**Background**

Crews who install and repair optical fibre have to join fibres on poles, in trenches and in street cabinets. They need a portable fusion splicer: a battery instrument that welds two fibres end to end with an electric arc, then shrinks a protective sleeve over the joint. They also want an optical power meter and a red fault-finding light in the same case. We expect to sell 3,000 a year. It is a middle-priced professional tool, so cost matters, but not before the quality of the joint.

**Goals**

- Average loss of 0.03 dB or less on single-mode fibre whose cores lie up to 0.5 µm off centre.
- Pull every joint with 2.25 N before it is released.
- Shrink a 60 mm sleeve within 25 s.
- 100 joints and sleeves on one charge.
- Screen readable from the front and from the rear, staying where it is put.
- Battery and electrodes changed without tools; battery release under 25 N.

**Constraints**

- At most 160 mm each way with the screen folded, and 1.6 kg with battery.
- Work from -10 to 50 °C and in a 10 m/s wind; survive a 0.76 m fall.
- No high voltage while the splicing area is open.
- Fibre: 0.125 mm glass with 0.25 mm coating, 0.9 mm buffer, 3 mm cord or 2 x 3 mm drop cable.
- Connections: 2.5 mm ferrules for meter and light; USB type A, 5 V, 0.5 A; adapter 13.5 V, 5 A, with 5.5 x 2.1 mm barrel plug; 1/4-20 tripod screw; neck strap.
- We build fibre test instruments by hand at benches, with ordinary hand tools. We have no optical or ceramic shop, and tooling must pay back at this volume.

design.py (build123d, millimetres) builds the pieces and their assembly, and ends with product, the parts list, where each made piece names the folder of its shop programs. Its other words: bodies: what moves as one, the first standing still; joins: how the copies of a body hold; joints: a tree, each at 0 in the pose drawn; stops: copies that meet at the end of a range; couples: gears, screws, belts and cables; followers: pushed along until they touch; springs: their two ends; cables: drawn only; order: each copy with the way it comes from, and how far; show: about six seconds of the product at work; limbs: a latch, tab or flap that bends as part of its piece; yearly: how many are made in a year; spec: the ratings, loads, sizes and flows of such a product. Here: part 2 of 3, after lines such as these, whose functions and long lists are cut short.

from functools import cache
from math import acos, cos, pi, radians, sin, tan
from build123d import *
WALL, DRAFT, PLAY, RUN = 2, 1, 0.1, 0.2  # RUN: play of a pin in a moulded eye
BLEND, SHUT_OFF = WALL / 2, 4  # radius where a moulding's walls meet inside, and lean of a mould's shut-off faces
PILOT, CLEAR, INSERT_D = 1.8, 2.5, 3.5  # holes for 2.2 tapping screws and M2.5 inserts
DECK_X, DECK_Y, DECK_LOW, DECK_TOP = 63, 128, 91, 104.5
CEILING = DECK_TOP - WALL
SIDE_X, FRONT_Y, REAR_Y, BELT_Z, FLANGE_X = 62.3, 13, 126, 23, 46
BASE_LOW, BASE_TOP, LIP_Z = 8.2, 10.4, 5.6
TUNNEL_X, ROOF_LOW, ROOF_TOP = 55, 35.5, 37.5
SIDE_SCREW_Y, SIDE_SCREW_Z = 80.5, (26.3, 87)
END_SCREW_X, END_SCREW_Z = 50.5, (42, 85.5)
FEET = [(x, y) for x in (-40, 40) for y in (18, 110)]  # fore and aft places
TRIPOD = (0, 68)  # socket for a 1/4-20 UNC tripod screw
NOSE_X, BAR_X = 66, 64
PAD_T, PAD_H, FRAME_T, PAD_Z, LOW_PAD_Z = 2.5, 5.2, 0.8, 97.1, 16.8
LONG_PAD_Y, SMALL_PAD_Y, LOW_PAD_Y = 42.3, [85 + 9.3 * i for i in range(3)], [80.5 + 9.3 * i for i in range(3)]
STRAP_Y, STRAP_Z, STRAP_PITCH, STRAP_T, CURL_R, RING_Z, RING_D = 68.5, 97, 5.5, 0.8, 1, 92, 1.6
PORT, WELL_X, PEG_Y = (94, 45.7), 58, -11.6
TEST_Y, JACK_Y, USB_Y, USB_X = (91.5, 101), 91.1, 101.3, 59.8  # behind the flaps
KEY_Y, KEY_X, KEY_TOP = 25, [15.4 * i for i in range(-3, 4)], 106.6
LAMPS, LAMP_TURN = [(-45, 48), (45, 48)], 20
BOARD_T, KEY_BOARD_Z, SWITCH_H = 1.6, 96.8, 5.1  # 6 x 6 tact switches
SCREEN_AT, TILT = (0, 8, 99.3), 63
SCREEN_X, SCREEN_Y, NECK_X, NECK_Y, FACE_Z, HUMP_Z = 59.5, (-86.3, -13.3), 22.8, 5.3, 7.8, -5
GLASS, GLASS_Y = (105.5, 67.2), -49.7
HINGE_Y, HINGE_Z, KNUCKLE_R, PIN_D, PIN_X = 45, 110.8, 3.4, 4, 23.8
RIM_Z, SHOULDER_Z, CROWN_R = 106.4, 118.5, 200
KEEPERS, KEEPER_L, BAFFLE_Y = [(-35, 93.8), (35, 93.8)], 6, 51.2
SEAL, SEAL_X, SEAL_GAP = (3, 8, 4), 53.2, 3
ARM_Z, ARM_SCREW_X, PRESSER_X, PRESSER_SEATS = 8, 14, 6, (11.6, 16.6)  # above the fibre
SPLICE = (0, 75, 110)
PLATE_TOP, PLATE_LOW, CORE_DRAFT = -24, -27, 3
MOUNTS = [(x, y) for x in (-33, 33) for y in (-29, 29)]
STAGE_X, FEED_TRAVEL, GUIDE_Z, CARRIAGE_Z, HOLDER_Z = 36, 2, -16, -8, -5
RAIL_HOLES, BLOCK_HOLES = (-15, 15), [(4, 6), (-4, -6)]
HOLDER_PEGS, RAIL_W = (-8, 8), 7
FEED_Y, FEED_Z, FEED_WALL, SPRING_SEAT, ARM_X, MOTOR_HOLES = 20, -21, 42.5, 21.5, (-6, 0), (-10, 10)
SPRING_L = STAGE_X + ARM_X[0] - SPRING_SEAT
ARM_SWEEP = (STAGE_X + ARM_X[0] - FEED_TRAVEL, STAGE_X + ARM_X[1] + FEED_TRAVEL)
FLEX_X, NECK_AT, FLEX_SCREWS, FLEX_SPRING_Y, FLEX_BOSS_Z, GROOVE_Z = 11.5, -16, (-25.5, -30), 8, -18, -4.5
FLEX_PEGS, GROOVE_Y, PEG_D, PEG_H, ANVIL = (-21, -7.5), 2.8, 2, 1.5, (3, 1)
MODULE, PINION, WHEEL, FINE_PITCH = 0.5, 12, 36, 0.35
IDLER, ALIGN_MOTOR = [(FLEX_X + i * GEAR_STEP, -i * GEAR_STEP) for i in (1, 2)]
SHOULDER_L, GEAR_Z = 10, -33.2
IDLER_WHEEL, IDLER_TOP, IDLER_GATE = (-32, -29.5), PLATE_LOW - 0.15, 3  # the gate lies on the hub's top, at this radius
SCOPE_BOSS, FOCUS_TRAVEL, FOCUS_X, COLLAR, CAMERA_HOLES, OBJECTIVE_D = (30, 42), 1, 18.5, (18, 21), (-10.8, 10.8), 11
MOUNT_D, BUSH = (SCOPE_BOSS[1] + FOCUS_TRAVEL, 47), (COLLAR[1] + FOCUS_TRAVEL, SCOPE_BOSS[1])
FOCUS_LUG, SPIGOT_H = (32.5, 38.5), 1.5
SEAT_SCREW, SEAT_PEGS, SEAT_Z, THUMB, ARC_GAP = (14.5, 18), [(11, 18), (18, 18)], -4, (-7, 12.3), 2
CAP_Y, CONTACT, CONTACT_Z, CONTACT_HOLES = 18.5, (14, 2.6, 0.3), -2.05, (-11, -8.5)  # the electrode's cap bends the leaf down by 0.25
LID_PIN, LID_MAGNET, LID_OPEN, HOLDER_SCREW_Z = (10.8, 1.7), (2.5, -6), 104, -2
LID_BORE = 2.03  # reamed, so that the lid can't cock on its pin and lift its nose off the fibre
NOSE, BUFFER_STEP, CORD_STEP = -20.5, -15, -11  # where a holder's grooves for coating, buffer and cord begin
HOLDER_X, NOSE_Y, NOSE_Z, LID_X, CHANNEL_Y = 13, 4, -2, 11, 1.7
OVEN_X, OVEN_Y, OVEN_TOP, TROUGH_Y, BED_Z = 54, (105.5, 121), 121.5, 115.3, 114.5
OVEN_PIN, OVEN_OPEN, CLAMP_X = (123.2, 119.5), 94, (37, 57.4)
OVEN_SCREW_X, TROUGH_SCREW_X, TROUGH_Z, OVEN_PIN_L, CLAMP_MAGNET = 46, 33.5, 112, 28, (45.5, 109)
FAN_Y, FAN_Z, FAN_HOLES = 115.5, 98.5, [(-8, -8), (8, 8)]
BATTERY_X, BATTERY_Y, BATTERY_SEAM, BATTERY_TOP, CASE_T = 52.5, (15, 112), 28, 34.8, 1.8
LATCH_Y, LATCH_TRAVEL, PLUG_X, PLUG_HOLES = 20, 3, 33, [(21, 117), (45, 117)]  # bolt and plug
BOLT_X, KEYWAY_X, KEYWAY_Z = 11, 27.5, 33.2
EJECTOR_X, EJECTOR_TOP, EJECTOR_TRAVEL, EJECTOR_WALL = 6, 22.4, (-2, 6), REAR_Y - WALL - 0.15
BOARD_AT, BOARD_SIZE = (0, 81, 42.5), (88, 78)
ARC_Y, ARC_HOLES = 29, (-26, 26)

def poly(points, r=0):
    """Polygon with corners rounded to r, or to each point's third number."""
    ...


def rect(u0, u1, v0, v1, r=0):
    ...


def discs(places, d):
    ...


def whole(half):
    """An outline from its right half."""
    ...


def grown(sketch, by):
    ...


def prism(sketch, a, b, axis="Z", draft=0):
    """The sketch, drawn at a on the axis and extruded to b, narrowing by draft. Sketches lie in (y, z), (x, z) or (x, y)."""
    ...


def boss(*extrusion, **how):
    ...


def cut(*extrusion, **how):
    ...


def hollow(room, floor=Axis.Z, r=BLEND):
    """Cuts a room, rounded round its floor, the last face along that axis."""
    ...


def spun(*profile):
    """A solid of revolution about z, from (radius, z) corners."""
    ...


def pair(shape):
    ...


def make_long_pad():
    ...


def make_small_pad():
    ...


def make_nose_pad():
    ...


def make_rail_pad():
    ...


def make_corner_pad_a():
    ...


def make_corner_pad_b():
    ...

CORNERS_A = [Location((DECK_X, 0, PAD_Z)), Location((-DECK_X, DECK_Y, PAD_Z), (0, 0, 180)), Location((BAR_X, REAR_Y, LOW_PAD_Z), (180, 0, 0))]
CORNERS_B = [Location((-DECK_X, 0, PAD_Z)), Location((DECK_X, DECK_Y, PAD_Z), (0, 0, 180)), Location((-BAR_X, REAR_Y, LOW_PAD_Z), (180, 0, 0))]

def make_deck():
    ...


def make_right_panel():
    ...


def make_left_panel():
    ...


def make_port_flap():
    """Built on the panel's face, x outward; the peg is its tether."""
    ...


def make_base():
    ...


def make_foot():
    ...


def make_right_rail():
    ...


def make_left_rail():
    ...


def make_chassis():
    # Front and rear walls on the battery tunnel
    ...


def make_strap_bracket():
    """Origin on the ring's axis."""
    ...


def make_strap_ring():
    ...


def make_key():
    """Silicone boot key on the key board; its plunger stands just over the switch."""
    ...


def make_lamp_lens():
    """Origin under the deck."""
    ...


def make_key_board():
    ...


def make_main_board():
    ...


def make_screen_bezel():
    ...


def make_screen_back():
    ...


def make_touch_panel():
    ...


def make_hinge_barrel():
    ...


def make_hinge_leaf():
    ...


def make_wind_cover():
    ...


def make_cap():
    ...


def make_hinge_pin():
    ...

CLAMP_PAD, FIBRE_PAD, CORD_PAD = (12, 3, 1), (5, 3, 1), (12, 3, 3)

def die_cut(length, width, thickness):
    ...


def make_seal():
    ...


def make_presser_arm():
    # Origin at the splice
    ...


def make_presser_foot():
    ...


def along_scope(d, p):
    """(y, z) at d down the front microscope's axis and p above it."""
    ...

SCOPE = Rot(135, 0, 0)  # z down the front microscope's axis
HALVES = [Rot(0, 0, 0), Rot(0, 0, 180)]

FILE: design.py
BLIND_TAPS, TAP_DEPTH, DRILL_DEPTH = [(*SEAT_SCREW, SEAT_Z), (FLEX_X, FLEX_SPRING_Y, FLEX_BOSS_Z)], 5, 6.5

THROUGH_TAPS = [(STAGE_X + x, 0, GUIDE_Z) for x in RAIL_HOLES] \
    + [(x, y, PLATE_TOP) for x, y in [IDLER] + [(FLEX_X, y) for y in FLEX_SCREWS] + [(ALIGN_MOTOR[0] + x, ALIGN_MOTOR[1]) for x in MOTOR_HOLES]]
NUT_D, SPIGOT_D, MOUNT_HOLE, BARREL_D, BUSH_D = 5, 6.1, 2.9, 10, 12
FRAME_BORES = [((FLEX_X, 0), NUT_D), (ALIGN_MOTOR, SPIGOT_D)] + [(m, MOUNT_HOLE) for m in MOUNTS[2:]] + [((FLEX_X, y), PEG_D) for y in FLEX_PEGS]


def electrode_post():
    x, y = SEAT_SCREW
    return rect(x - 6, x + 6, y - 3, y + 3, 2.9)

def frame_casting(stock=0):
    """The die casting, with stock on the faces that are milled: all that locates the fibre's line and the electrodes, in one set-up."""
    near, far = SCOPE_BOSS
    edge, top, flare = 34.4, PLATE_TOP, (PLATE_TOP - PLATE_LOW) * tan(radians(CORE_DRAFT))
    with BuildPart() as half:
        boss(poly([(0, -edge), (40, -edge), (56, -14), (56, 6.6), (FEED_WALL - 0.2, 6.6), (FEED_WALL - 0.2, edge), (0, edge)]), PLATE_LOW, top)
        cut(rect(-6.8, 6.8, -22, 22), top, PLATE_LOW, draft=CORE_DRAFT)
        cut(grown(rect(*ARM_SWEEP, 8.6, 13.4), flare), PLATE_LOW, top, draft=CORE_DRAFT)  # its ends stop the carriage
        groove = spun((IDLER_GATE - 1.1, 0), (IDLER_GATE + 1.1, 0), (IDLER_GATE + 1, 0.6), (IDLER_GATE - 1, 0.6))
        add(Pos(*IDLER, PLATE_LOW) * groove, mode=Mode.SUBTRACT)  # the stub of the idler's gate runs free in it
        boss(rect(15.6, 56, -6.2, 6.2, 1), top, GUIDE_Z + 1, draft=2)
        cut(rect(0, 60, stock - RAIL_W / 2, 7), GUIDE_Z + stock, 0)  # the rail lies against this shoulder
        cut(rect(18.6, 53.5, -3.4, 3.4, 2), PLATE_LOW, GUIDE_Z - 4, draft=3)
        add(prism(rect(FEED_WALL - 3.6, FEED_WALL + 0.6, 4.5, 33), top, FEED_Z + 5, draft=1.5) - prism(rect(FEED_WALL + 2 * stock, 60, 6.25, 40, 1.5), top, 0))
        boss(rect(SPRING_SEAT - 3, SPRING_SEAT + 0.1, FEED_Y - 3.5, FEED_Y + 3.5, 0.8), top, FEED_Z + 3.2, draft=2)
        boss(electrode_post(), top, SEAT_Z + stock, draft=1.5)
        boss(discs(SEAT_PEGS, PEG_D + 2 * stock), SEAT_Z, SEAT_Z + PEG_H)
        if stock:
            boss(rect(FLEX_X - 3, FLEX_X + 3, -33, FLEX_PEGS[1] + 2), top, top + stock)
        boss(discs([(FLEX_X, FLEX_SPRING_Y)], 5.4), top, FLEX_BOSS_Z, draft=2)
        # The focus screw's nut, and room behind it for the spring
        notch = prism(poly([(-35, top), (-30, top), along_scope(FOCUS_LUG[1], 4), along_scope(FOCUS_LUG[1], -4), (-35, -30)]), FOCUS_X - 4, FOCUS_X + 4, "X")
        add(notch & prism(grown(rect(FOCUS_X - 3.2, FOCUS_X + 3.2, -36, -20), flare), PLATE_LOW, top, draft=CORE_DRAFT), mode=Mode.SUBTRACT)
        lug = prism(poly([along_scope(FOCUS_LUG[i], q) for i, q in ((0, -4), (0, 4), (1, 4), (1, -4))]), FOCUS_X - 4, FOCUS_X + 4, "X")
        add(lug & prism(poly([(FOCUS_X + s * x, z) for s in (-1, 1) for x, z in ((3, -31), (3.2, PLATE_LOW), (3.2, top), (3, -19))[::s]]), -40, 0, "Y"))
    with BuildPart() as p:
        add([h * half.part for h in HALVES])
        seat = prism(poly([along_scope(d, q) for d, q in ((near, -8), (near, 8), (far, 8), (far, -8))], 0.8), -9, 9, "X")
        seat &= prism(whole([(7.6, -36), (8, PLATE_LOW), (8, top), (7.6, -14)]), -40, 0, "Y")
        add([h * seat for h in HALVES])
        add([h * SCOPE * prism(rect(-60, 60, -20, 20), far, far + 9) for h in HALVES], mode=Mode.SUBTRACT)
    return p.part


def make_frame():
    with BuildPart() as holes:
        for x, y, z in THROUGH_TAPS:
            boss(discs([(x, y)], 2), z, PLATE_LOW)
        with Locations(*BLIND_TAPS):
            add(spun((0, 0), (1, 0), (1, -TAP_DEPTH), (0.8, -TAP_DEPTH), (0.8, 0.3 - DRILL_DEPTH), (0, -DRILL_DEPTH)))
        for at, d in FRAME_BORES:
            boss(discs([at], d), PLATE_TOP, PLATE_LOW)
        boss(discs([(FEED_Y, FEED_Z)], SPIGOT_D), FEED_WALL - 4.5, FEED_WALL, "X")
        boss(discs([(FEED_Y + y, FEED_Z) for y in MOTOR_HOLES], 2), FEED_WALL - 4.5, FEED_WALL, "X")
        add(SCOPE * prism(discs([(0, 0)], BUSH_D), 25, 45))
        add(SCOPE * prism(discs([(FOCUS_X, 0)], 3), 30, 45))
    with BuildPart() as p:
        add(frame_casting())
        add([h * holes.part for h in HALVES], mode=Mode.SUBTRACT)
    return p.part


FLEX_OUTLINE = [(-33, PLATE_TOP), (FLEX_PEGS[1] + 2, PLATE_TOP), (FLEX_PEGS[1] + 2, -21.5), (-17.5, -21.5), (-17.5, -20.3), (-13.2, NECK_AT), (12, NECK_AT), (12, -13), (2, -13), (2, -7.5),
                (4, -6.5), (4, GROOVE_Z + 1.2), (GROOVE_Y, GROOVE_Z + 1.2), (GROOVE_Y, GROOVE_Z), (-7.3, GROOVE_Z), (-23.3, -20.5), (-33, -20.5)]


def make_flexure_seat():
    """The arm lies at 45 degrees and bends at a neck 1 thick. Two pegs set it square on the frame, and a fence sets the V-groove square on it."""
    with BuildSketch() as s:
        add(poly(FLEX_OUTLINE))
        add(poly([(-9.5, -13), (-1, -13), (-1, -7.5), (-4, -7.5)], 0.8), mode=Mode.SUBTRACT)
        add(discs([(NECK_AT + w * 2 * cos(radians(45)), NECK_AT - w * 2 * cos(radians(45))) for w in (-1, 1)], 3), mode=Mode.SUBTRACT)
    with BuildPart() as p:
        boss(s.sketch, -3, 3, "X")
        boss(discs([(0, y) for y in FLEX_PEGS], PEG_D - 0.02), PLATE_TOP, PLATE_TOP - PEG_H)
        cut(rect(-1, 1, FLEX_PEGS[1] - 1, FLEX_PEGS[1] + 1) - rect(-1, 1, FLEX_PEGS[1] - 0.7, FLEX_PEGS[1] + 0.7), PLATE_TOP, PLATE_LOW)  # this peg bears sideways only
        cut(discs([(0, y) for y in FLEX_SCREWS], 2.4), PLATE_TOP, -20)
        cut(discs([(0, 0)], ANVIL[0] + 0.05), NECK_AT, NECK_AT + ANVIL[1])
        cut(discs([(0, FLEX_SPRING_Y)], 3.2), NECK_AT, -13)
    return p.part


def vee(depth):
    return poly([(0, -depth), (depth + 0.1, 0.1), (-depth - 0.1, 0.1)])


def make_v_groove():
    """90 degree groove; glass of 80 to 150 micrometres stands proud of it."""
    with BuildPart() as p:
        boss(rect(3, 14, -GROOVE_Y, GROOVE_Y), GROOVE_Z, -3)
        boss(whole([(GROOVE_Y, -3), (2, 0)]), 3, 9, "X")
        cut(vee(0.08), 2, 10, "X")
    return p.part


def teeth(count, turn=0):
    """Involute outline, 20 degrees, shifted 0.3 toward the pinion, with 0.1 of backlash in the pair."""
    shift, pitch = (0.3 if count == PINION else -0.3), MODULE * count / 2
    base, root, tip = pitch * cos(radians(20)), pitch + MODULE * (shift - 1.25), pitch + MODULE * (shift + 0.95)
    involute = lambda r: tan(a := acos(min(base / r, 1))) - a
    half = lambda r: (MODULE * (pi / 2 + 2 * shift * tan(radians(20))) - 0.05) / (2 * pitch) + involute(pitch) - involute(r)
    corners = []
    for i in range(count):
        for side, radii in ((-1, (root, (root + tip) / 2, tip)), (1, (tip, (root + tip) / 2, root))):
            corners.append([(r * cos(a := radians(turn) + 2 * pi * i / count + side * half(r)), r * sin(a)) for r in radii])
    flanks = [Edge.make_three_point_arc(*c) for c in corners]
    lands = [Edge.make_line(a[2], b[0]) for a, b in zip(corners, corners[1:] + corners[:1])]
    return Face(Wire([e for both in zip(flanks, lands) for e in both]))


def make_pinion():
    with BuildPart() as p:
        boss(teeth(PINION, 135), -33, -28.5)
        cut(discs([(0, 0)], 1.94) & rect(-1, 0.58, -1, 1), -34, -28)
    return p.part


def make_idler():
    with BuildPart() as p:
        boss(discs([(0, 0)], 2 * IDLER_GATE + 1.6), IDLER_WHEEL[1], IDLER_TOP, draft=DRAFT)
        boss(teeth(WHEEL, -45 + 180 / WHEEL), *IDLER_WHEEL)
        boss(teeth(PINION, 135), PLATE_LOW - SHOULDER_L + 0.15, IDLER_WHEEL[0])
        cut(discs([(0, 0)], 2.6), -40, PLATE_LOW)
    return p.part


def make_output_gear():
    with BuildPart() as p:
        boss(teeth(WHEEL, -45 + 180 / WHEEL), PLATE_LOW - SHOULDER_L + FINE_PITCH, GEAR_Z)
        cut(discs([(0, 0)], 2.92), -40, GEAR_Z)
    return p.part


NUT_Z = (-28, PLATE_TOP + 1.5)
NUT_OUTLINE = [(2.3, NUT_Z[0]), (2.52, NUT_Z[0] + 0.4), (2.52, PLATE_TOP), (3, PLATE_TOP), (3, NUT_Z[1])]
SCREW_COLLAR, RELIEF = NUT_Z[0] - FINE_PITCH, 2
SCREW_OUTLINE = [(1, NECK_AT - 1), (1, -19), (1.2, -19), (1.5, -19.3), (1.5, SCREW_COLLAR), (2, SCREW_COLLAR), (2, GEAR_Z), (1.5, GEAR_Z), (1.5, -36.7), (1.2, -37)]


def make_lead_nut():
    return spun((1.5, NUT_Z[0]), *NUT_OUTLINE, (1.5, NUT_Z[1]))


def make_lead_screw():
    """Hardened round tip, M3 x 0.35 thread, relief, stop collar and knurled gear seat."""
    with BuildPart() as p:
        add(spun((0, NECK_AT - 1), *SCREW_OUTLINE, (0, SCREW_OUTLINE[-1][1])))
        add(tube(4, 2.4, SCREW_COLLAR, SCREW_COLLAR + RELIEF), mode=Mode.SUBTRACT)
        with Locations((0, 0, NECK_AT - 1)):
            Sphere(1)
    return p.part


def make_carriage(drilled=True):
    """Its leg lies against the side of the guide block."""
    leg = [(8.5, HOLDER_Z), (8.5, CARRIAGE_Z - 1.5), (9.4, -26.5), (12.6, -26.5), (12.7, FEED_Z - 2.7), (FEED_Y + 3, FEED_Z - 2.7), (FEED_Y + 2.9, FEED_Z + 3), (12.6, FEED_Z + 3), (12.2, HOLDER_Z)]
    with BuildPart() as p:
        boss(rect(-11, 11, -9, 9, 1.5), CARRIAGE_Z, HOLDER_Z)
        boss(poly(leg), *ARM_X, "X")
        cut(discs(BLOCK_HOLES, 2.4), CARRIAGE_Z, HOLDER_Z)
        cut(peg_holes(*[(x, 0) for x in HOLDER_PEGS], PLAY), CARRIAGE_Z, HOLDER_Z)
        cut(discs([(FEED_Y, FEED_Z)], 3 if drilled else 2), *ARM_X, "X")
    return p.part


def peg_holes(hole, slot, play):
    """For two pegs that stand in a row along x."""
    with BuildSketch() as s:
        add(discs([hole], PEG_D + play))
        with Locations(slot):
            SlotOverall(PEG_D + 0.5, PEG_D + play)
    return s.sketch


def holder_base(side, drilled=True):
    """Three in one: its steps put 0.25 coating, 0.9 buffer, 3 cord and 2 x 3 drop cable on one axis. The nose reaches to the V-groove, so that the feed can't buckle the glass."""
    y, z = LID_PIN
    lug = poly([(8.3, HOLDER_Z), (y + 2.6, HOLDER_Z), (y + 2.4, z + 2.4, 2.3), (8.4, z + 2.4, 2.3)])
    with BuildPart() as p:
        boss(rect(-HOLDER_X, HOLDER_X, -10, 9, 1.5), HOLDER_Z, 0, draft=1.5)
        boss(rect(side * NOSE, side * CORD_STEP, -NOSE_Y, NOSE_Y, 1), NOSE_Z, 0)
        boss(rect(side * -HOLDER_X, side * CORD_STEP, -NOSE_Y, NOSE_Y), HOLDER_Z, NOSE_Z)
        add(pair(prism(lug, 5, 10, "X") & prism(rect(6, 9.4, 5, 15), HOLDER_Z, 5, draft=DRAFT)))
        boss(discs([(x, 0) for x in HOLDER_PEGS], PEG_D), HOLDER_Z, HOLDER_Z - PEG_H)
        for groove, start in ((vee(0.16), NOSE), (vee(0.63), BUFFER_STEP), (discs([(0, 0)], 3) + rect(-1.6, 1.6, -1, 1), CORD_STEP)):
            cut(groove, side * start, side * 14, "X")
        cut(discs(BLOCK_HOLES, 2.4), HOLDER_Z, 0)
        cut(discs(BLOCK_HOLES, 4.2), HOLDER_SCREW_Z, 0)
        cut(discs([LID_MAGNET], 6.05), -2, 0)
        if drilled:
            cut(discs([LID_PIN], 1.98), -10, 10, "X")
    return p.part


def make_right_holder_base():
    return holder_base(1)


def make_left_holder_base():
    return holder_base(-1)


def holder_lid(side, drilled=True):
    """Rubber in its nose grips the coating; foam in the channel behind takes buffer and cord."""
    y, z = LID_PIN
    with BuildPart() as p:
        boss(poly([(-LID_X, -10), (-4, -10), (-3, -12.5), (3, -12.5), (4, -10), (LID_X, -10), (LID_X, 7.5), (-LID_X, 7.5)], 1), 0.5, 3.5)
        boss(rect(side * NOSE, side * -10, -3.3, 3.3, 1), 0.5, 3.5)
        boss(rect(side * (BUFFER_STEP - 1.5), side * LID_X, -3.3, 3.3), 3.5, CORD_PAD[2] + 1.6)
        boss(rect(7, y + 3.1, 0.5, 3.5), -5.9, 5.9, "X")  # its tail is the open stop
        boss(discs([LID_PIN], 4.4), -5.9, 5.9, "X")
        cut(rect(side * NOSE, side * BUFFER_STEP, -CHANNEL_Y, CHANNEL_Y), 0, FIBRE_PAD[2])
        cut(rect(side * BUFFER_STEP, side * LID_X, -CHANNEL_Y, CHANNEL_Y), 0, CORD_PAD[2])
        cut(discs([LID_MAGNET], 6.05), 0, 2.4)
        if drilled:
            cut(discs([LID_PIN], LID_BORE), -10, 10, "X")
    return p.part


def make_right_holder_lid():
    return holder_lid(1)


def make_left_holder_lid():
    return holder_lid(-1)


def make_clamp_pad():
    return die_cut(*CLAMP_PAD)


def make_fibre_pad():
    return die_cut(*FIBRE_PAD)


def make_cord_pad():
    return die_cut(*CORD_PAD)


CONTACT_X, CONTACT_HOLE = (-12.5, -12.5 + CONTACT[0]), 1.2


def make_electrode_seat():
    with BuildPart() as p:
        boss(poly([(CONTACT_X[0], 9), (4.5, 9), (4.5, 14.8), (21, 14.8), (21, 21.2), (CONTACT_X[0], 21.2)], 1), SEAT_Z, 0, draft=DRAFT)
        cut(discs([(0, 0)], 2), 8, CAP_Y, "Y")
        # A channel for the contact, deeper under its free end and the electrode's cap
        cut(rect(-13, 2.05, CAP_Y - 1.55, CAP_Y + 1.55), CONTACT_Z, 0)
        cut(rect(-6.5, 2.05, CAP_Y - 1.55, CAP_Y + 1.55), CONTACT_Z - 0.7, 0)
        boss(discs([(CONTACT_HOLES[1], CAP_Y)], CONTACT_HOLE - PLAY), CONTACT_Z, -0.8)
        cut(discs([SEAT_SCREW], 2.4), SEAT_Z, 0)
        cut(peg_holes(*SEAT_PEGS, 0.02), SEAT_Z, 0)
        cut(discs([THUMB], INSERT_D), SEAT_Z, 0)
    return p.part


def make_electrode_contact():
    """The arc's lead is soldered into its end hole."""
    with BuildPart() as p:
        boss(rect(*CONTACT_X, -CONTACT[1] / 2, CONTACT[1] / 2, 0.5), 0, CONTACT[2])
        cut(discs([(x, 0) for x in CONTACT_HOLES], CONTACT_HOLE), 0, CONTACT[2])
    return p.part


def make_electrode_cover():
    """It bears on the electrode and on its heel, with the thumb screw between, and hoods cap and contact."""
    with BuildPart() as p:
        boss(rect(CONTACT_X[0], 3.8, 9.2, 21.2, 1), 0.3, 3.2)
        boss(rect(CONTACT_X[0], CONTACT_X[0] + 1.4, 10.2, 16), 0, 0.3)
        cut(discs([(0, 0)], 2), 8, CAP_Y, "Y")
        cut(discs([(0, 0)], 4.3), CAP_Y - 1.7, CAP_Y + 1.7, "Y")
        cut(discs([THUMB], 2.7), 0, 4)
    return p.part


def make_electrode():
    return spun((0, ARC_GAP / 2), (1, 5), (1, CAP_Y - 1.5), (2, CAP_Y - 1.5), (2, CAP_Y + 1.5), (0, CAP_Y + 1.5))


BARREL_BORE, BARREL_R = 7, BARREL_D / 2 - 0.02
BARREL_OUTLINE = [(4.2, MOUNT_D[1] - 0.5), (4.5, MOUNT_D[1] - 0.8), (4.5, MOUNT_D[0]), (4.7, MOUNT_D[0]), (BARREL_R, MOUNT_D[0] - 0.3), (BARREL_R, COLLAR[1]), (5.6, COLLAR[1]), (5.6, COLLAR[0])]


def make_scope_barrel():
    return spun((BARREL_BORE / 2, BARREL_OUTLINE[0][1]), *BARREL_OUTLINE, (BARREL_BORE / 2, COLLAR[0]))


def make_scope_mount():
    screws, low = [(0, y) for y in CAMERA_HOLES] + [(FOCUS_X, y) for y in MOTOR_HOLES], MOUNT_D[0] - 1.7
    with BuildPart() as p:
        boss(rect(-7.5, FOCUS_X + 7.5, -13.2, 13.2, 5), *MOUNT_D, draft=DRAFT)
        boss(discs(screws, 4.4), MOUNT_D[0], low, draft=DRAFT)
        cut(discs([(0, 0)], 9.1), *MOUNT_D)
        cut(discs([(FOCUS_X, 0)], 6.1), *MOUNT_D)
        cut(discs(screws, PILOT), low, MOUNT_D[1])
    return p.part


def make_camera():
    with BuildPart() as p:
        boss(rect(-6.5, 6.5, -13, 13, 1), 0, 1)
        boss(rect(-2.2, 2.2, -2.2, 2.2), -0.4, 0)
        boss(rect(-5, 5, -2, 2), 1, 3)
        cut(discs([(0, y) for y in CAMERA_HOLES], CLEAR), 0, 1)
    return p.part


def make_stepper(length=11.8):
    """15 mm can stepper; its flange lies on z = 0 and its shaft points to -z."""
    with BuildPart() as p:
        boss(discs([(0, 0)], 15), 0, length)
        boss(rect(-2.4, 2.4, -12.4, 12.4, 2.3), 0, 0.8)
        boss(discs([(0, 0)], 6), -SPIGOT_H, 0)
        cut(discs([(0, y) for y in MOTOR_HOLES], 2.3), 0, 1)
        cut(discs([(0, 0)], 2.05), -SPIGOT_H, 8)
    return p.part


def make_plain_shaft():
    with BuildPart() as p:
        boss(discs([(0, 0)], 2), -9, 7.95)
        cut(rect(0.6, 2, -2, 2), -9, -4)
    return p.part


def make_screw_shaft():
    return spun((0, 7.95), (1, 7.95), (1, -1.55), (1.5, -1.55), (1.5, -14.7), (1.2, -15), (0, -15))


def make_guide_rail():
    """MGN7 rail."""
    with BuildPart() as p:
        boss(rect(-20, 20, -RAIL_W / 2, RAIL_W / 2), 0, 4.8)
        for s in (-1, 1):
            cut(poly([(s * 3.5, 2.7), (s * 2.9, 3.3), (s * 3.5, 3.9)]), -20, 20, "X")
        holes = [(x, 0) for x in (0, *RAIL_HOLES)]
        cut(discs(holes, 2.4), 0, 5)
        cut(discs(holes, 4.2), 2.5, 5)
    return p.part


def make_guide_block():
    """MGN7C block."""
    with BuildPart() as p:
        boss(rect(-11.25, 11.25, -8.5, 8.5), 1.5, 8)
        cut(whole([(3.52, 0), (3.52, 2.75), (2.97, 3.3), (3.52, 3.85), (3.52, 4.82)]), -12, 12, "X")
        cut(discs([(x, y) for x in (-4, 4) for y in (-6, 6)], 2), 5.5, 8)
    return p.part


# ---------------------------------------------------------------- oven

OVEN_LUGS = [(29.4, 33.4), (41.3, 45.3), (50, OVEN_X)]  # the inner two


def make_oven_housing():
    (y0, y1), (py, pz), floor, under = OVEN_Y, OVEN_PIN, TROUGH_Z - CASE_T, BED_Z - CASE_T
    lug = poly([(y1 - 1, DECK_TOP), (py + 2.7, DECK_TOP), (py + 2.45, pz + 2.4, 2.3), (y1 - 1, pz + 2.4, 2.3)])
    screws = [(s * OVEN_SCREW_X, TROUGH_Y) for s in (-1, 1)]
    trough = [(s * TROUGH_SCREW_X, TROUGH_Y) for s in (-1, 1)]
    with BuildPart() as p:
        boss(rect(-OVEN_X, OVEN_X, y0, y1, 0.8), DECK_TOP, OVEN_TOP, draft=0.6)
        for x0, x1 in OVEN_LUGS:
            add(pair(prism(lug, x0, x1, "X") & prism(rect(x0, x1, y0, 130), DECK_TOP, 123, draft=0.6)))
        cut(rect(CASE_T - OVEN_X, OVEN_X - CASE_T, y0 + CASE_T, y1 - CASE_T, 1), DECK_TOP, under, draft=0.6)
        boss(rect(-38.3, 38.3, y0 + 1, y1 - 1), under, floor, draft=0.6)
        cut(rect(-36.5, 36.5, y0 + WALL, y1 - WALL, 1), OVEN_TOP, TROUGH_Z, draft=0.6)
        cut(rect(-60, 60, TROUGH_Y - 2.9, TROUGH_Y + 2.1), OVEN_TOP + 1, BED_Z, draft=0.6)
        cut(rect(-28, 28, y0 + 3.5, TROUGH_Y + 3.5, 1), floor, TROUGH_Z)
        add(pair(prism(rect(38.5, OVEN_X - WALL, y0 + WALL, TROUGH_Y - 4.7), under, 118, draft=0.6)), mode=Mode.SUBTRACT)
        cut(discs([(s * CLAMP_MAGNET[0], CLAMP_MAGNET[1]) for s in (-1, 1)], 4.05), OVEN_TOP - 2, OVEN_TOP)
        boss(discs(screws, 4.8), under, DECK_TOP, draft=0.6)
        cut(discs(screws, PILOT), DECK_TOP, floor)
        boss(discs(trough, 4.8), floor, DECK_TOP + 1, draft=0.6)
        cut(discs(trough, PILOT), DECK_TOP, TROUGH_Z)
        add(pair(prism(discs([OVEN_PIN], 1.99), 29, 60, "X")), mode=Mode.SUBTRACT)
    return p.part


def oven_knuckle(x0, x1, top):
    py, pz = OVEN_PIN
    eye = prism(poly([(py - 2, pz - 2.1, 1.9), (py + 2.1, pz - 2.1, 1.9), (py + 2.3, top), (py - 2.2, top)]), x0, x1, "X")
    return eye & prism(rect(x0, x1, 110, 130), top, 110, draft=0.6)


def make_oven_lid():
    """Tinted, so that it is its own window."""
    y0, (py, pz), x = OVEN_Y[0], OVEN_PIN, CLAMP_X[0] - 0.3
    outline = [(y0 - 1.5, 123), (y0, 123), (y0 + 0.1, OVEN_TOP), (y0 + 1.9, OVEN_TOP), (y0 + 2, 124), (116, 124), (120, 122.2), (py + 2.5, 122.2), (py + 2.4, 124), (117, 126), (y0 - 1.4, 126)]
    with BuildPart() as p:
        boss(poly(outline), -x, x, "X")
        add(pair(oven_knuckle(x - 3, x, 122.5)))
        boss(rect(y0 + 0.1, y0 + 1.9, OVEN_TOP, OVEN_TOP + 1.5), -x - 1.8, x + 1.8, "X")  # tabs under the clamps, whose magnets hold it shut
        cut(discs([OVEN_PIN], 2 + RUN), -60, 60, "X")
    return p.part

@cache
def make_right_clamp():
    (x0, x1), (py, pz) = CLAMP_X, OVEN_PIN
    outline = [(py + 2.5, 122.2), (py + 2.4, 124), (117, 125.6), (108, 124.8, 3), (104.6, 129.7), (102.6, 129.7), (102.5, 126.5), (105.2, 124.3, 2), (105.4, OVEN_TOP + 0.2), (119.5, OVEN_TOP + 0.2), (120, 122.2)]
    tail = [(py + 2.5, 122.2), (py - 2.6, 122.2), (py - 2.6, 115), (py - 4.4, 113, 1), (py - 4.2, 108.5, 1), (py + 1.6, 108.5, 1)]
    with BuildPart() as p:
        boss(poly(outline), x0, x1, "X")
        cut(poly([(x0, 125.8), (x0 + 6, 129.7), (x0, 129.7)]), 100, 110, "Y")
        add(oven_knuckle(x0, x0 + 3.9, 122.5))
        add(prism(poly(tail), OVEN_X, x1, "X") & prism(rect(x1 - 3, x1 + 1, 110, 130), 122.5, 108, draft=0.6))
        boss(rect(40, 53, TROUGH_Y - 1.6, TROUGH_Y + 1.6), OVEN_TOP + 0.2, BED_Z + CLAMP_PAD[2], draft=DRAFT)
        cut(rect(x0 - 1, x0 + 2, 104, OVEN_Y[0] + 2.3), OVEN_TOP, OVEN_TOP + 1.8)
        cut(discs([CLAMP_MAGNET], 4.05), OVEN_TOP, OVEN_TOP + 2.2)
        cut(discs([OVEN_PIN], 2 + RUN), -60, 60, "X")
    return p.part


def make_left_clamp():
    return make_right_clamp().mirror(Plane.YZ)


TROUGH = dict(length=72, width=6, height=4, t=0.5)  # for splice sleeves to 62 long


def make_trough():
    x, y, h, t = TROUGH["length"] / 2, TROUGH["width"] / 2, TROUGH["height"], TROUGH["t"]
    with BuildPart() as p:
        boss(whole([(y, 0, 2 * t), (y, h)]), -x, x, "X")
        cut(whole([(y - t, t, t), (y - t, h)]), -x, x, "X")
        cut(discs([(s * TROUGH_SCREW_X, 0) for s in (-1, 1)], CLEAR), 0, t)
    return p.part


def make_fan():
    with BuildPart() as p:
        boss(rect(-10, 10, -10, 10, 1.5), -6, 0)
        cut(discs([(0, 0)], 18), -6, 0)
        boss(discs([(0, 0)], 9), -6, -0.5)
        for turn in range(0, 360, 72):
            add(Rot(0, 0, turn) * Pos(6.7, 0, -3) * Rot(35, 0, 0) * block(5.4, 5, 0.6))
        corners = [(x, y) for x in (-8, 8) for y in (-8, 8)]
        cut(discs(corners, 2.3), -6, 0)
        cut(discs(corners, 4.4), -6, -5)
    return p.part


# ---------------------------------------------------------------- battery

def battery_outline(by, r=0):
    return rect(by - BATTERY_X, BATTERY_X - by, BATTERY_Y[0] + by, BATTERY_Y[1] - by, r or 2.5 - by)


CELL_FLOOR = BASE_TOP + CASE_T  # the battery's inside
LATCH_SEAT, LID_LOW = CELL_FLOOR + SPRING_L, BATTERY_TOP - 2.2


def tray_windows():
    """Notches for the latch's stem and the pack's socket, as the mould's core forms them: they lean all round, since steel shuts on steel there."""
    windows = []
    for x, half, y, sill in ((0, 4.1, BATTERY_Y[0] + 1.2, 22 - LATCH_TRAVEL), (PLUG_X, 9.1, BATTERY_Y[1] - 1.2, 20.8)):
        foot = rect(x - half, x + half, y - 1.2, y + 1.2)
        windows.append(prism(grown(foot, (BATTERY_SEAM - sill) * tan(radians(SHUT_OFF))), BATTERY_SEAM, sill, draft=SHUT_OFF))
    return windows


def make_battery_tray():
    with BuildPart() as p:
        boss(battery_outline(0), BATTERY_SEAM, BASE_TOP, draft=0.6)
        hollow(prism(battery_outline(CASE_T, 1.5), BATTERY_SEAM, CELL_FLOOR, draft=0.6), -Axis.Z)
        add(tray_windows(), mode=Mode.SUBTRACT)
        boss(discs([(0, LATCH_Y)], 3.4), CELL_FLOOR, CELL_FLOOR + 3)
    return p.part


def make_battery_lid():
    with BuildPart() as p:
        boss(battery_outline(0), BATTERY_SEAM, BATTERY_TOP, draft=0.6)
        cut(poly([(BATTERY_Y[0], 33), (BATTERY_Y[0] + 1.8, BATTERY_TOP), (BATTERY_Y[0], BATTERY_TOP)]), 17, 60, "X")
        cut(poly([(BATTERY_Y[0], 33), (BATTERY_Y[0] + 1.8, BATTERY_TOP), (BATTERY_Y[0], BATTERY_TOP)]), -60, -17, "X")
        cut(battery_outline(CASE_T), BATTERY_SEAM, LID_LOW, draft=0.6)
        add(pair(prism(rect(BATTERY_X - 3.1, BATTERY_X - 1.8, 30, 100), LID_LOW, BATTERY_SEAM - 2, draft=0.6)))  # tongues that locate it on the tray
        cut(rect(-BOLT_X - 0.2, BOLT_X + 0.2, LATCH_Y - 2.2, LATCH_Y + 2.2), 30, BATTERY_TOP)
        # Keyway
        boss(rect(KEYWAY_X - 3.1, KEYWAY_X + 3.1, BATTERY_Y[0] + 1, BATTERY_Y[1] - 1), LID_LOW, KEYWAY_Z - 1.8)
        cut(rect(KEYWAY_X - 1.5, KEYWAY_X + 1.5, BATTERY_Y[0] + 2.6, BATTERY_Y[1]), KEYWAY_Z, BATTERY_TOP)
    return p.part


def make_battery_latch():
    """Pushed down to free the battery; its bolt has a lead-in of 45 degrees."""
    y, bolt = BATTERY_Y[0], ROOF_TOP - 0.2
    with BuildPart() as p:
        for outline, half in (
                (poly([(y - 0.15, 16), (y - 0.15, 27.8), (y - 3.5, 27.8), (y - 3.5, 25.8), (y - 1.6, 24.6), (y - 1.6, 16)]), 9),
                (rect(y - 1, LATCH_Y - 1, 22, 24), 4),
                (poly([(y + 2.15, LATCH_SEAT), (LATCH_Y + 2.6, LATCH_SEAT), (LATCH_Y + 2.6, 22.5), (LATCH_Y + 0.3, 23.5), (LATCH_Y + 0.3, LID_LOW), (y + 2.15, LID_LOW)]), 6),
                (poly([(LATCH_Y - 2, 29), (LATCH_Y + 0.1, 29), (LATCH_Y + 2, 31.5), (LATCH_Y + 2, bolt - 3.2), (LATCH_Y - 1.2, bolt), (LATCH_Y - 2, bolt)]), BOLT_X)):
            add(pair(prism(outline, 0, half, "X", 0.6)))
    return p.part


EJECTOR_Z, EJECTOR_SEAT = (BASE_TOP + EJECTOR_TOP) / 2, BATTERY_Y[1] + WALL


def make_ejector():
    """A sprung cup that pushes the unlatched battery off its contacts."""
    rear = EJECTOR_WALL + EJECTOR_TRAVEL[0]
    with BuildPart() as p:
        boss(rect(-EJECTOR_X, EJECTOR_X, BASE_TOP, EJECTOR_TOP, 3), rear, BATTERY_Y[1], "Y", 0.6)
        boss(rect(-EJECTOR_X - 3, EJECTOR_X + 3, EJECTOR_Z - 3, EJECTOR_Z + 3, 1), rear, EJECTOR_SEAT + EJECTOR_TRAVEL[1], "Y")
        cut(discs([(0, EJECTOR_Z)], 9.4), rear, EJECTOR_SEAT, "Y", 0.6)
    return p.part


def make_cell_pack():
    """Six 18650 cells, five lengthwise and one across, beside the protection board and its socket."""
    with BuildPart() as p:
        boss(discs([(18.3 * i, 9.2) for i in range(-2, 3)], 18.4), 24.5, 89.5, "Y")
        boss(discs([(98.5, 9.2)], 18.4), -46, 19, "X")
        boss(rect(-40, 45, 26, 107), 0, 8)
        boss(rect(21, 45, 91, 107), 8, 16)
        boss(rect(PLUG_X - 9, PLUG_X + 9, 104, BATTERY_Y[1]), 8.7, 15.7)
        for i in range(-2, 3):
            cut(rect(PLUG_X + 2.5 * i - 0.4, PLUG_X + 2.5 * i + 0.4, 106, 113), 10, 14.5)
    return p.part


def make_battery_plug():
    rear = BATTERY_Y[1]
    with BuildPart() as p:
        boss(rect(PLUG_X - 9, PLUG_X + 9, rear + 0.2, 121), 21, ROOF_LOW)
        boss(rect(PLUG_HOLES[0][0] - 2.5, PLUG_HOLES[1][0] + 2.5, 114.5, 119.5), ROOF_LOW - 2, ROOF_LOW)
        for i in range(-2, 3):
            boss(rect(PLUG_X + 2.5 * i - 0.39, PLUG_X + 2.5 * i + 0.39, 107, 113), 22.5, 26.4)
        cut(discs(PLUG_HOLES, CLEAR), 30, ROOF_LOW)
    return p.part


# ---------------------------------------------------------------- standard parts and units

def block(x, y, z):
    return Solid.make_box(x, y, z, Plane(origin=(-x / 2, -y / 2, 0)))


def tube(outer, inner, z0, z1):
    return spun((inner / 2, z0), (outer / 2, z0), (outer / 2, z1), (inner / 2, z1))


def rod(d, length):
    c = d / 10
    return spun((0, 0), (d / 2 - c, 0), (d / 2, c), (d / 2, length - c), (d / 2 - c, length), (0, length))


def screw(d, length, head, height, drive, point=0.3):
    r = head / 2
    crown = {"cap": [(r, height - 0.2), (r - 0.2, height)], "button": [(r, 0.25), (0.85 * r, 0.65 * height), (0.45 * r, height)]}.get(drive, [(r, 0.5 * height), (0.65 * r, height)])
    with BuildPart() as p:
        add(spun((0, -length), (max(d / 2 - point, 0.2), -length), (d / 2, point - length), (d / 2, 0), (r, 0), *crown, (0, height)))
        with BuildSketch(Plane.XY.offset(height)):
            if drive in ("cap", "button"):
                RegularPolygon(0.75, 6, major_radius=False)
            else:
                Rectangle(head if drive == "slot" else 0.5 * head, 0.55)
                Rectangle(0.55, 0.5 * head if drive == "cross" else 0.55)
        extrude(amount=-0.55 * height, mode=Mode.SUBTRACT)
    return p.part


def make_shoulder_screw():
    """Origin at its shoulder."""
    with BuildPart() as p:
        add(Pos(0, 0, SHOULDER_L) * screw(2.5, SHOULDER_L, 7, 1.6, "slot", 0.05))
        boss(discs([(0, 0)], 2), -3, 0)
    return p.part


def make_thumb_screw():
    with BuildPart() as p:
        add(spun((0, -6), (1.25, -6), (1.25, 0), (2.3, 0), (2.3, 1.5), (3.2, 1.5), (3.2, 4.3), (0, 4.3)))
        cut(discs([(3.3 * cos(a), 3.3 * sin(a)) for a in (i * pi / 6 for i in range(12))], 0.8), 1.5, 4.3)
    return p.part


def nut(d, flats, height):
    with BuildPart() as p:
        with BuildSketch():
            RegularPolygon(flats / 2, 6, major_radius=False)
            Circle(d / 2, mode=Mode.SUBTRACT)
        extrude(amount=height)
    return p.part


def make_test_socket():
    """Receptacle for a 2.5 mm ferrule, with its diode behind."""
    return spun((0, -12), (2.7, -12), (2.7, -7), (3, -7), (3, 0), (3.8, 0), (3.8, 1), (2.4, 1), (2.4, 3.8), (1.25, 3.8), (1.25, -6), (0, -6))


def make_dc_jack():
    """For a 5.5 x 2.1 barrel plug."""
    return spun((0, -13), (3.25, -13), (3.25, -8), (4, -8), (4, 0), (5, 0), (5, 2), (2.8, 2), (2.8, -7.5), (1, -7.5), (1, 0), (0, 0))


def make_usb_socket():
    """USB type A, mouth 12.5 x 5.1."""
    with BuildPart() as p:
        boss(rect(-6.6, 6.6, -2.9, 2.9, 0.5), -13, 0)
        boss(rect(-6.8, 6.8, -3.3, 3.3, 2), 0, 0.5)
        cut(rect(-6.25, 6.25, -2.55, 2.55), -8.7, 1)
        boss(rect(-5.5, 5.5, 0.3, 2.1), -8.7, -0.3)
    return p.part


def make_arc_module():
    with BuildPart() as p:
        boss(rect(-22, 22, -10, 10, 2), 0, 16)
        boss(rect(ARC_HOLES[0] - 3.5, ARC_HOLES[1] + 3.5, -3.5, 3.5, 3), 0, 2)
        cut(discs([(x, 0) for x in ARC_HOLES], CLEAR), 0, 2)
    return p.part


# Outside diameter, wire, fitted length, free length and active coils
SPRINGS = {"return": (4.5, 0.35, SPRING_L, 14, 5), "flexure": (4.4, 0.5, 5, 7, 3), "focus": (4.5, 0.3, MOUNT_D[1] - SPIGOT_H - FOCUS_LUG[1], 12, 4), "presser": (3.4, 0.2, 5, 6.5, 6),
           "latch": (5.4, 0.5, SPRING_L, 14.5, 6), "ejector": (9, 0.8, EJECTOR_WALL - EJECTOR_SEAT, 24, 6)}


def spring(name):
    outer, wire, fitted = SPRINGS[name][:3]
    return tube(outer, outer - 2 * wire, 0, fitted)


def make_return_spring():
    return spring("return")


def make_flexure_spring():
    return spring("flexure")


def make_focus_spring():
    return spring("focus")


def make_presser_spring():
    return spring("presser")


def make_latch_spring():
    return spring("latch")


def make_ejector_spring():
    return spring("ejector")


# ---------------------------------------------------------------- assembly

UP, DOWN, FRONT, REAR, RIGHT, LEFT = (0, 0, 1), (0, 0, -1), (0, -1, 0), (0, 1, 0), (1, 0, 0), (-1, 0, 0)
SIDES = (1, -1)
UNIT = Pos(*SPLICE)
SCREEN = Location(SCREEN_AT, (90 - TILT, 0, 0))
UNITS = [UNIT * h for h in HALVES]
SCOPES = [u * SCOPE for u in UNITS]
STAGES = [UNIT * Pos(s * STAGE_X, 0, 0) for s in SIDES]
FEED_MOTORS = [u * Location((FEED_WALL, FEED_Y, FEED_Z), (0, 90, 0)) for u in UNITS]
FOCUS_MOTORS = [s * Pos(FOCUS_X, 0, MOUNT_D[1]) for s in SCOPES]
ALIGN_MOTORS = [u * Location((*ALIGN_MOTOR, PLATE_TOP), (0, 0, 90)) for u in UNITS]
RINGS = [Location((s * (DECK_X + STRAP_T + CURL_R), STRAP_Y, RING_Z), (0, 0, 90 - 90 * s)) for s in SIDES]
BACKLIGHT, HALLS = (10, 10), [(*at, RIM_Z - KEEPER_L) for at in KEEPERS]  # each keeper leads its cover magnet's field to a sensor


def facing(x, y, z, way):
    return Location(Plane((x, y, z), z_dir=way))


# Where each M2.5 screw bears, and how far under that its insert begins
PANEL_SCREWS = [(facing(s * SIDE_X, SIDE_SCREW_Y, z, (s, 0, 0)), WALL) for s in SIDES for z in SIDE_SCREW_Z] \
    + [(facing(s * END_SCREW_X, y, z, way), WALL) for y, way in ((FRONT_Y, FRONT), (REAR_Y, REAR)) for s in SIDES for z in END_SCREW_Z]
STRAP_SCREWS = [(facing(s * (DECK_X + STRAP_T), STRAP_Y + t * STRAP_PITCH / 2, STRAP_Z, (s, 0, 0)), STRAP_T) for s in SIDES for t in SIDES]
FRAME_SCREWS = [(UNIT * facing(x, y, PLATE_LOW, DOWN), PLATE_TOP - PLATE_LOW) for x, y in MOUNTS]

if __name__ == "__main__":
    button, insert, magnet = screw(2.5, 6, 4.7, 1.4, "button"), tube(INSERT_D, 2.5, -4, 0), rod(4, 2)
    tapping, long = [screw(2.2, length, 4.2, 1.8, "cross", 1) for length in (6.5, 9.5)]
    cap_6, cap_8, pan = screw(2, 6, 3.8, 2, "cap"), screw(2, 8, 3.8, 2, "cap"), screw(2, 4, 4, 1.6, "cross")
    key, lens, small_pad, stepper, screw_shaft, seal = make_key(), make_lamp_lens(), make_small_pad(), make_stepper(), make_screw_shaft(), make_seal()
    key_z = KEY_BOARD_Z + BOARD_T
    assembly = Compound(children=[
        Location() * make_base(),  # Base-1
        Location() * make_right_rail(),  # Right rail-1
        Location() * make_left_rail(),  # Left rail-1
        Location() * make_chassis(),  # Chassis-1
        Location() * make_right_panel(),  # Right panel-1
        Location() * make_left_panel(),  # Left panel-1
        Location() * make_deck(),  # Deck-1
        *[Pos(*at) * make_foot() for at in FEET],  # Foot
        facing(*TRIPOD, 2.8, DOWN) * tube(8, 6.35, -6, 0),  # Tripod insert-1
        *[at * make_corner_pad_a() for at in CORNERS_A],  # Corner pad A
        *[at * make_corner_pad_b() for at in CORNERS_B],  # Corner pad B
        *[Pos(s * (DECK_X + PAD_T / 2), LONG_PAD_Y, PAD_Z) * make_long_pad() for s in SIDES],  # Long pad
        *[Pos(s * (DECK_X + PAD_T / 2), y, PAD_Z) * small_pad for s in SIDES for y in SMALL_PAD_Y],  # Small pad
        *[Location((s * (BAR_X + PAD_T / 2), y, LOW_PAD_Z), (0, 180, 0)) * small_pad for s in SIDES for y in LOW_PAD_Y],  # Small pad
        *[Pos(s * (NOSE_X + PAD_T / 2), 0, 0) * make_nose_pad() for s in SIDES],  # Nose pad
        *[Pos(s * (NOSE_X + PAD_T / 2), 0, 0) * make_rail_pad() for s in SIDES],  # Rail pad
        *[at * make_strap_bracket() for at in RINGS],  # Strap bracket
        *[at * make_strap_ring() for at in RINGS],  # Strap ring
        *[Location((s * SIDE_X, *PORT), (0, 90 - 90 * s, 0)) * make_port_flap() for s in SIDES],  # Port flap
        *[facing(WELL_X, y, PORT[1], RIGHT) * make_test_socket() for y in TEST_Y[:1]],  # Locator socket
        *[facing(WELL_X, y, PORT[1], RIGHT) * make_test_socket() for y in TEST_Y[1:]],  # Meter socket
        *[Location((WELL_X - WALL, y, PORT[1]), (0, -90, 0)) * nut(6, 8, 2) for y in TEST_Y],  # Socket nut
        facing(-WELL_X, JACK_Y, PORT[1], LEFT) * make_dc_jack(),  # DC jack-1
        Location((WALL - WELL_X, JACK_Y, PORT[1]), (0, 90, 0)) * nut(8, 13, 4),  # Jack nut-1
        Location((-USB_X, USB_Y, PORT[1]), (0, -90, 0)) * make_usb_socket(),  # USB socket-1
        Pos(KEY_X[0], KEY_Y, key_z) * key,  # Power key-1
        *[Pos(x, KEY_Y, key_z) * key for x in KEY_X[1:]],  # Key
        Location((*LAMPS[0], CEILING), (0, 0, -LAMP_TURN)) * lens,  # Green lens-1
        Location((*LAMPS[1], CEILING), (0, 0, LAMP_TURN)) * lens,  # Red lens-1
        Pos(0, 0, KEY_BOARD_Z) * make_key_board(),  # Key board-1
        Pos(*BOARD_AT) * make_main_board(),  # Main board-1
        Pos(0, ARC_Y, BOARD_AT[2]) * make_arc_module(),  # Arc module-1
        *[facing(*at, DOWN) * block(4, 3, 1.5) for at in HALLS],  # Cover sensor
        SCREEN * make_screen_bezel(),  # Screen bezel-1
        SCREEN * make_screen_back(),  # Screen back-1
        SCREEN * Pos(0, GLASS_Y, FACE_Z) * make_touch_panel(),  # Touch panel-1
        *[SCREEN * h * make_hinge_barrel() for h in HALVES],  # Hinge barrel
        *[Pos(*SCREEN_AT) * h * make_hinge_leaf() for h in HALVES],  # Hinge leaf
        Location() * make_wind_cover(),  # Wind cover-1
        Location() * make_cap(),  # Cap-1
        facing(0, HINGE_Y, HINGE_Z, RIGHT) * make_hinge_pin(),  # Hinge pin-1
        *[facing(s * PIN_X, HINGE_Y, HINGE_Z, (s, 0, 0)) * screw(2.5, 5, 5, 1.5, "slot") for s in SIDES],  # Hinge screw
        *[Pos(s * SEAL_X, SPLICE[1], z) * seal for z in (SPLICE[2] - SEAL_GAP, SPLICE[2] + SEAL_GAP - SEAL[2]) for s in SIDES],  # Seal
        *[Pos(*at, RIM_Z - KEEPER_L) * rod(4, KEEPER_L) for at in KEEPERS],  # Keeper
        *[Pos(*at, RIM_Z + 0.2) * magnet for at in KEEPERS],  # Magnet
        *[at * Pos(*LID_MAGNET, z) * rod(6, 2) for z in (-2, 0.4) for at in STAGES],  # Holder magnet
        *[Pos(s * CLAMP_MAGNET[0], CLAMP_MAGNET[1], OVEN_TOP + z) * magnet for z in (-2, 0.2) for s in SIDES],  # Magnet
        UNIT * make_presser_arm(),  # Presser arm-1
        *[u * Pos(PRESSER_X, 0, 0) * make_presser_foot() for u in UNITS],  # Presser foot

        *[u * Pos(PRESSER_X, 0, PRESSER_SEATS[0]) * make_presser_spring() for u in UNITS],  # Presser spring
        *[u * Location((0, *BACKLIGHT), (135, 0, 0)) * block(3.5, 3.5, 1.2) for u in UNITS],  # Backlight
        UNIT * make_frame(),  # Frame-1
        *[u * Pos(FLEX_X, 0, 0) * make_flexure_seat() for u in UNITS],  # Flexure seat
        *[u * make_v_groove() for u in UNITS],  # V-groove
        *[u * Pos(FLEX_X, 0, NECK_AT) * rod(*ANVIL) for u in UNITS],  # Anvil
        *[u * Pos(FLEX_X, FLEX_SPRING_Y, FLEX_BOSS_Z + 5) * make_flexure_spring() for u in UNITS],  # Flexure spring
        *[u * Pos(FLEX_X, FLEX_SPRING_Y, FLEX_BOSS_Z) * make_shoulder_screw() for u in UNITS],  # Shoulder screw
        *[u * facing(*IDLER, PLATE_LOW, DOWN) * make_shoulder_screw() for u in UNITS],  # Shoulder screw
        *[u * Pos(FLEX_X, 0, 0) * make_lead_nut() for u in UNITS],  # Lead nut
        *[u * Pos(FLEX_X, 0, 0) * make_lead_screw() for u in UNITS],  # Lead screw
        *[u * Pos(FLEX_X, 0, 0) * make_output_gear() for u in UNITS],  # Output gear
        *[u * Pos(*IDLER, 0) * make_idler() for u in UNITS],  # Idler
        *[u * Pos(*ALIGN_MOTOR, 0) * make_pinion() for u in UNITS],  # Pinion
        *[at * stepper for at in ALIGN_MOTORS],  # Align motor
        *[u * Pos(*ALIGN_MOTOR, PLATE_TOP) * make_plain_shaft() for u in UNITS],  # Align rotor
        *[at * stepper for at in FOCUS_MOTORS],  # Screw motor
        *[at * screw_shaft for at in FOCUS_MOTORS],  # Screw rotor
        *[at * make_stepper(17) for at in FEED_MOTORS],  # Feed motor
        *[at * screw_shaft for at in FEED_MOTORS],  # Feed rotor
        *[at * Pos(0, 0, GUIDE_Z) * make_guide_rail() for at in STAGES],  # Guide rail
        *[at * Pos(0, 0, GUIDE_Z) * make_guide_block() for at in STAGES],  # Guide block
        *[u * Pos(STAGE_X, 0, 0) * make_carriage() for u in UNITS],  # Carriage
        *[u * facing(SPRING_SEAT, FEED_Y, FEED_Z, RIGHT) * make_return_spring() for u in UNITS],  # Return spring
        STAGES[0] * make_right_holder_base(),  # Right holder base-1
        STAGES[1] * make_left_holder_base(),  # Left holder base-1
        STAGES[0] * make_right_holder_lid(),  # Right holder lid-1
        STAGES[1] * make_left_holder_lid(),  # Left holder lid-1
        *[at * facing(-9, *LID_PIN, RIGHT) * rod(2, 18) for at in STAGES],  # Lid pin
        *[u * Pos(STAGE_X + (NOSE + BUFFER_STEP) / 2, 0, 0) * make_fibre_pad() for u in UNITS],  # Fibre pad
        *[u * Pos(STAGE_X + BUFFER_STEP + CORD_PAD[0] / 2, 0, 0) * make_cord_pad() for u in UNITS],  # Cord pad
        *[Pos(s * 46.5, TROUGH_Y, BED_Z) * make_clamp_pad() for s in SIDES],  # Clamp pad
        *[u * make_electrode_seat() for u in UNITS],  # Electrode seat
        *[u * Pos(0, CAP_Y, CONTACT_Z) * make_electrode_contact() for u in UNITS],  # Electrode contact
        *[u * Rot(-90, 0, 0) * make_electrode() for u in UNITS],  # Electrode
        *[u * make_electrode_cover() for u in UNITS],  # Electrode cover
        *[u * Pos(*THUMB, 3.2) * make_thumb_screw() for u in UNITS],  # Thumb screw
        *[at * make_scope_barrel() for at in SCOPES],  # Scope barrel
        *[at * Pos(0, 0, OBJECTIVE_D) * rod(6.95, 10) for at in SCOPES],  # Objective
        *[at * tube(BUSH_D, BARREL_D, *BUSH) for at in SCOPES],  # Scope bush
        *[at * Pos(FOCUS_X, 0, FOCUS_LUG[1]) * make_focus_spring() for at in SCOPES],  # Focus spring
        *[at * make_scope_mount() for at in SCOPES],  # Scope mount
        *[at * Pos(0, 0, MOUNT_D[1]) * make_camera() for at in SCOPES],  # Camera
        Location() * make_oven_housing(),  # Oven housing-1
        Location() * make_oven_lid(),  # Oven lid-1
        Location() * make_right_clamp(),  # Right clamp-1
        Location() * make_left_clamp(),  # Left clamp-1
        *[facing(s * CLAMP_X[1], *OVEN_PIN, (-s, 0, 0)) * rod(2, OVEN_PIN_L) for s in SIDES],  # Oven pin
        Pos(0, TROUGH_Y, TROUGH_Z) * make_trough(),  # Trough-1
        Pos(0, TROUGH_Y, TROUGH_Z - 1.2) * block(50, 4, 1.2),  # Heater-1
        Pos(0, FAN_Y, FAN_Z) * make_fan(),  # Fan-1
        Location() * make_battery_tray(),  # Battery tray-1
        Location() * make_battery_lid(),  # Battery lid-1
        Location() * make_battery_latch(),  # Battery latch-1
        Pos(0, LATCH_Y, CELL_FLOOR) * make_latch_spring(),  # Latch spring-1
        Location() * make_ejector(),  # Ejector-1
        facing(0, EJECTOR_SEAT, EJECTOR_Z, REAR) * make_ejector_spring(),  # Ejector spring-1
        Pos(0, 0, CELL_FLOOR) * make_cell_pack(),  # Cell pack-1
        Location() * make_battery_plug(),  # Battery plug-1
        *[at * button for at, _ in PANEL_SCREWS + STRAP_SCREWS + FRAME_SCREWS],  # Button screw
        *[at * Pos(0, 0, -under) * insert for at, under in PANEL_SCREWS + STRAP_SCREWS + FRAME_SCREWS],  # Insert
        *[u * Pos(*THUMB, 0) * insert for u in UNITS],  # Insert
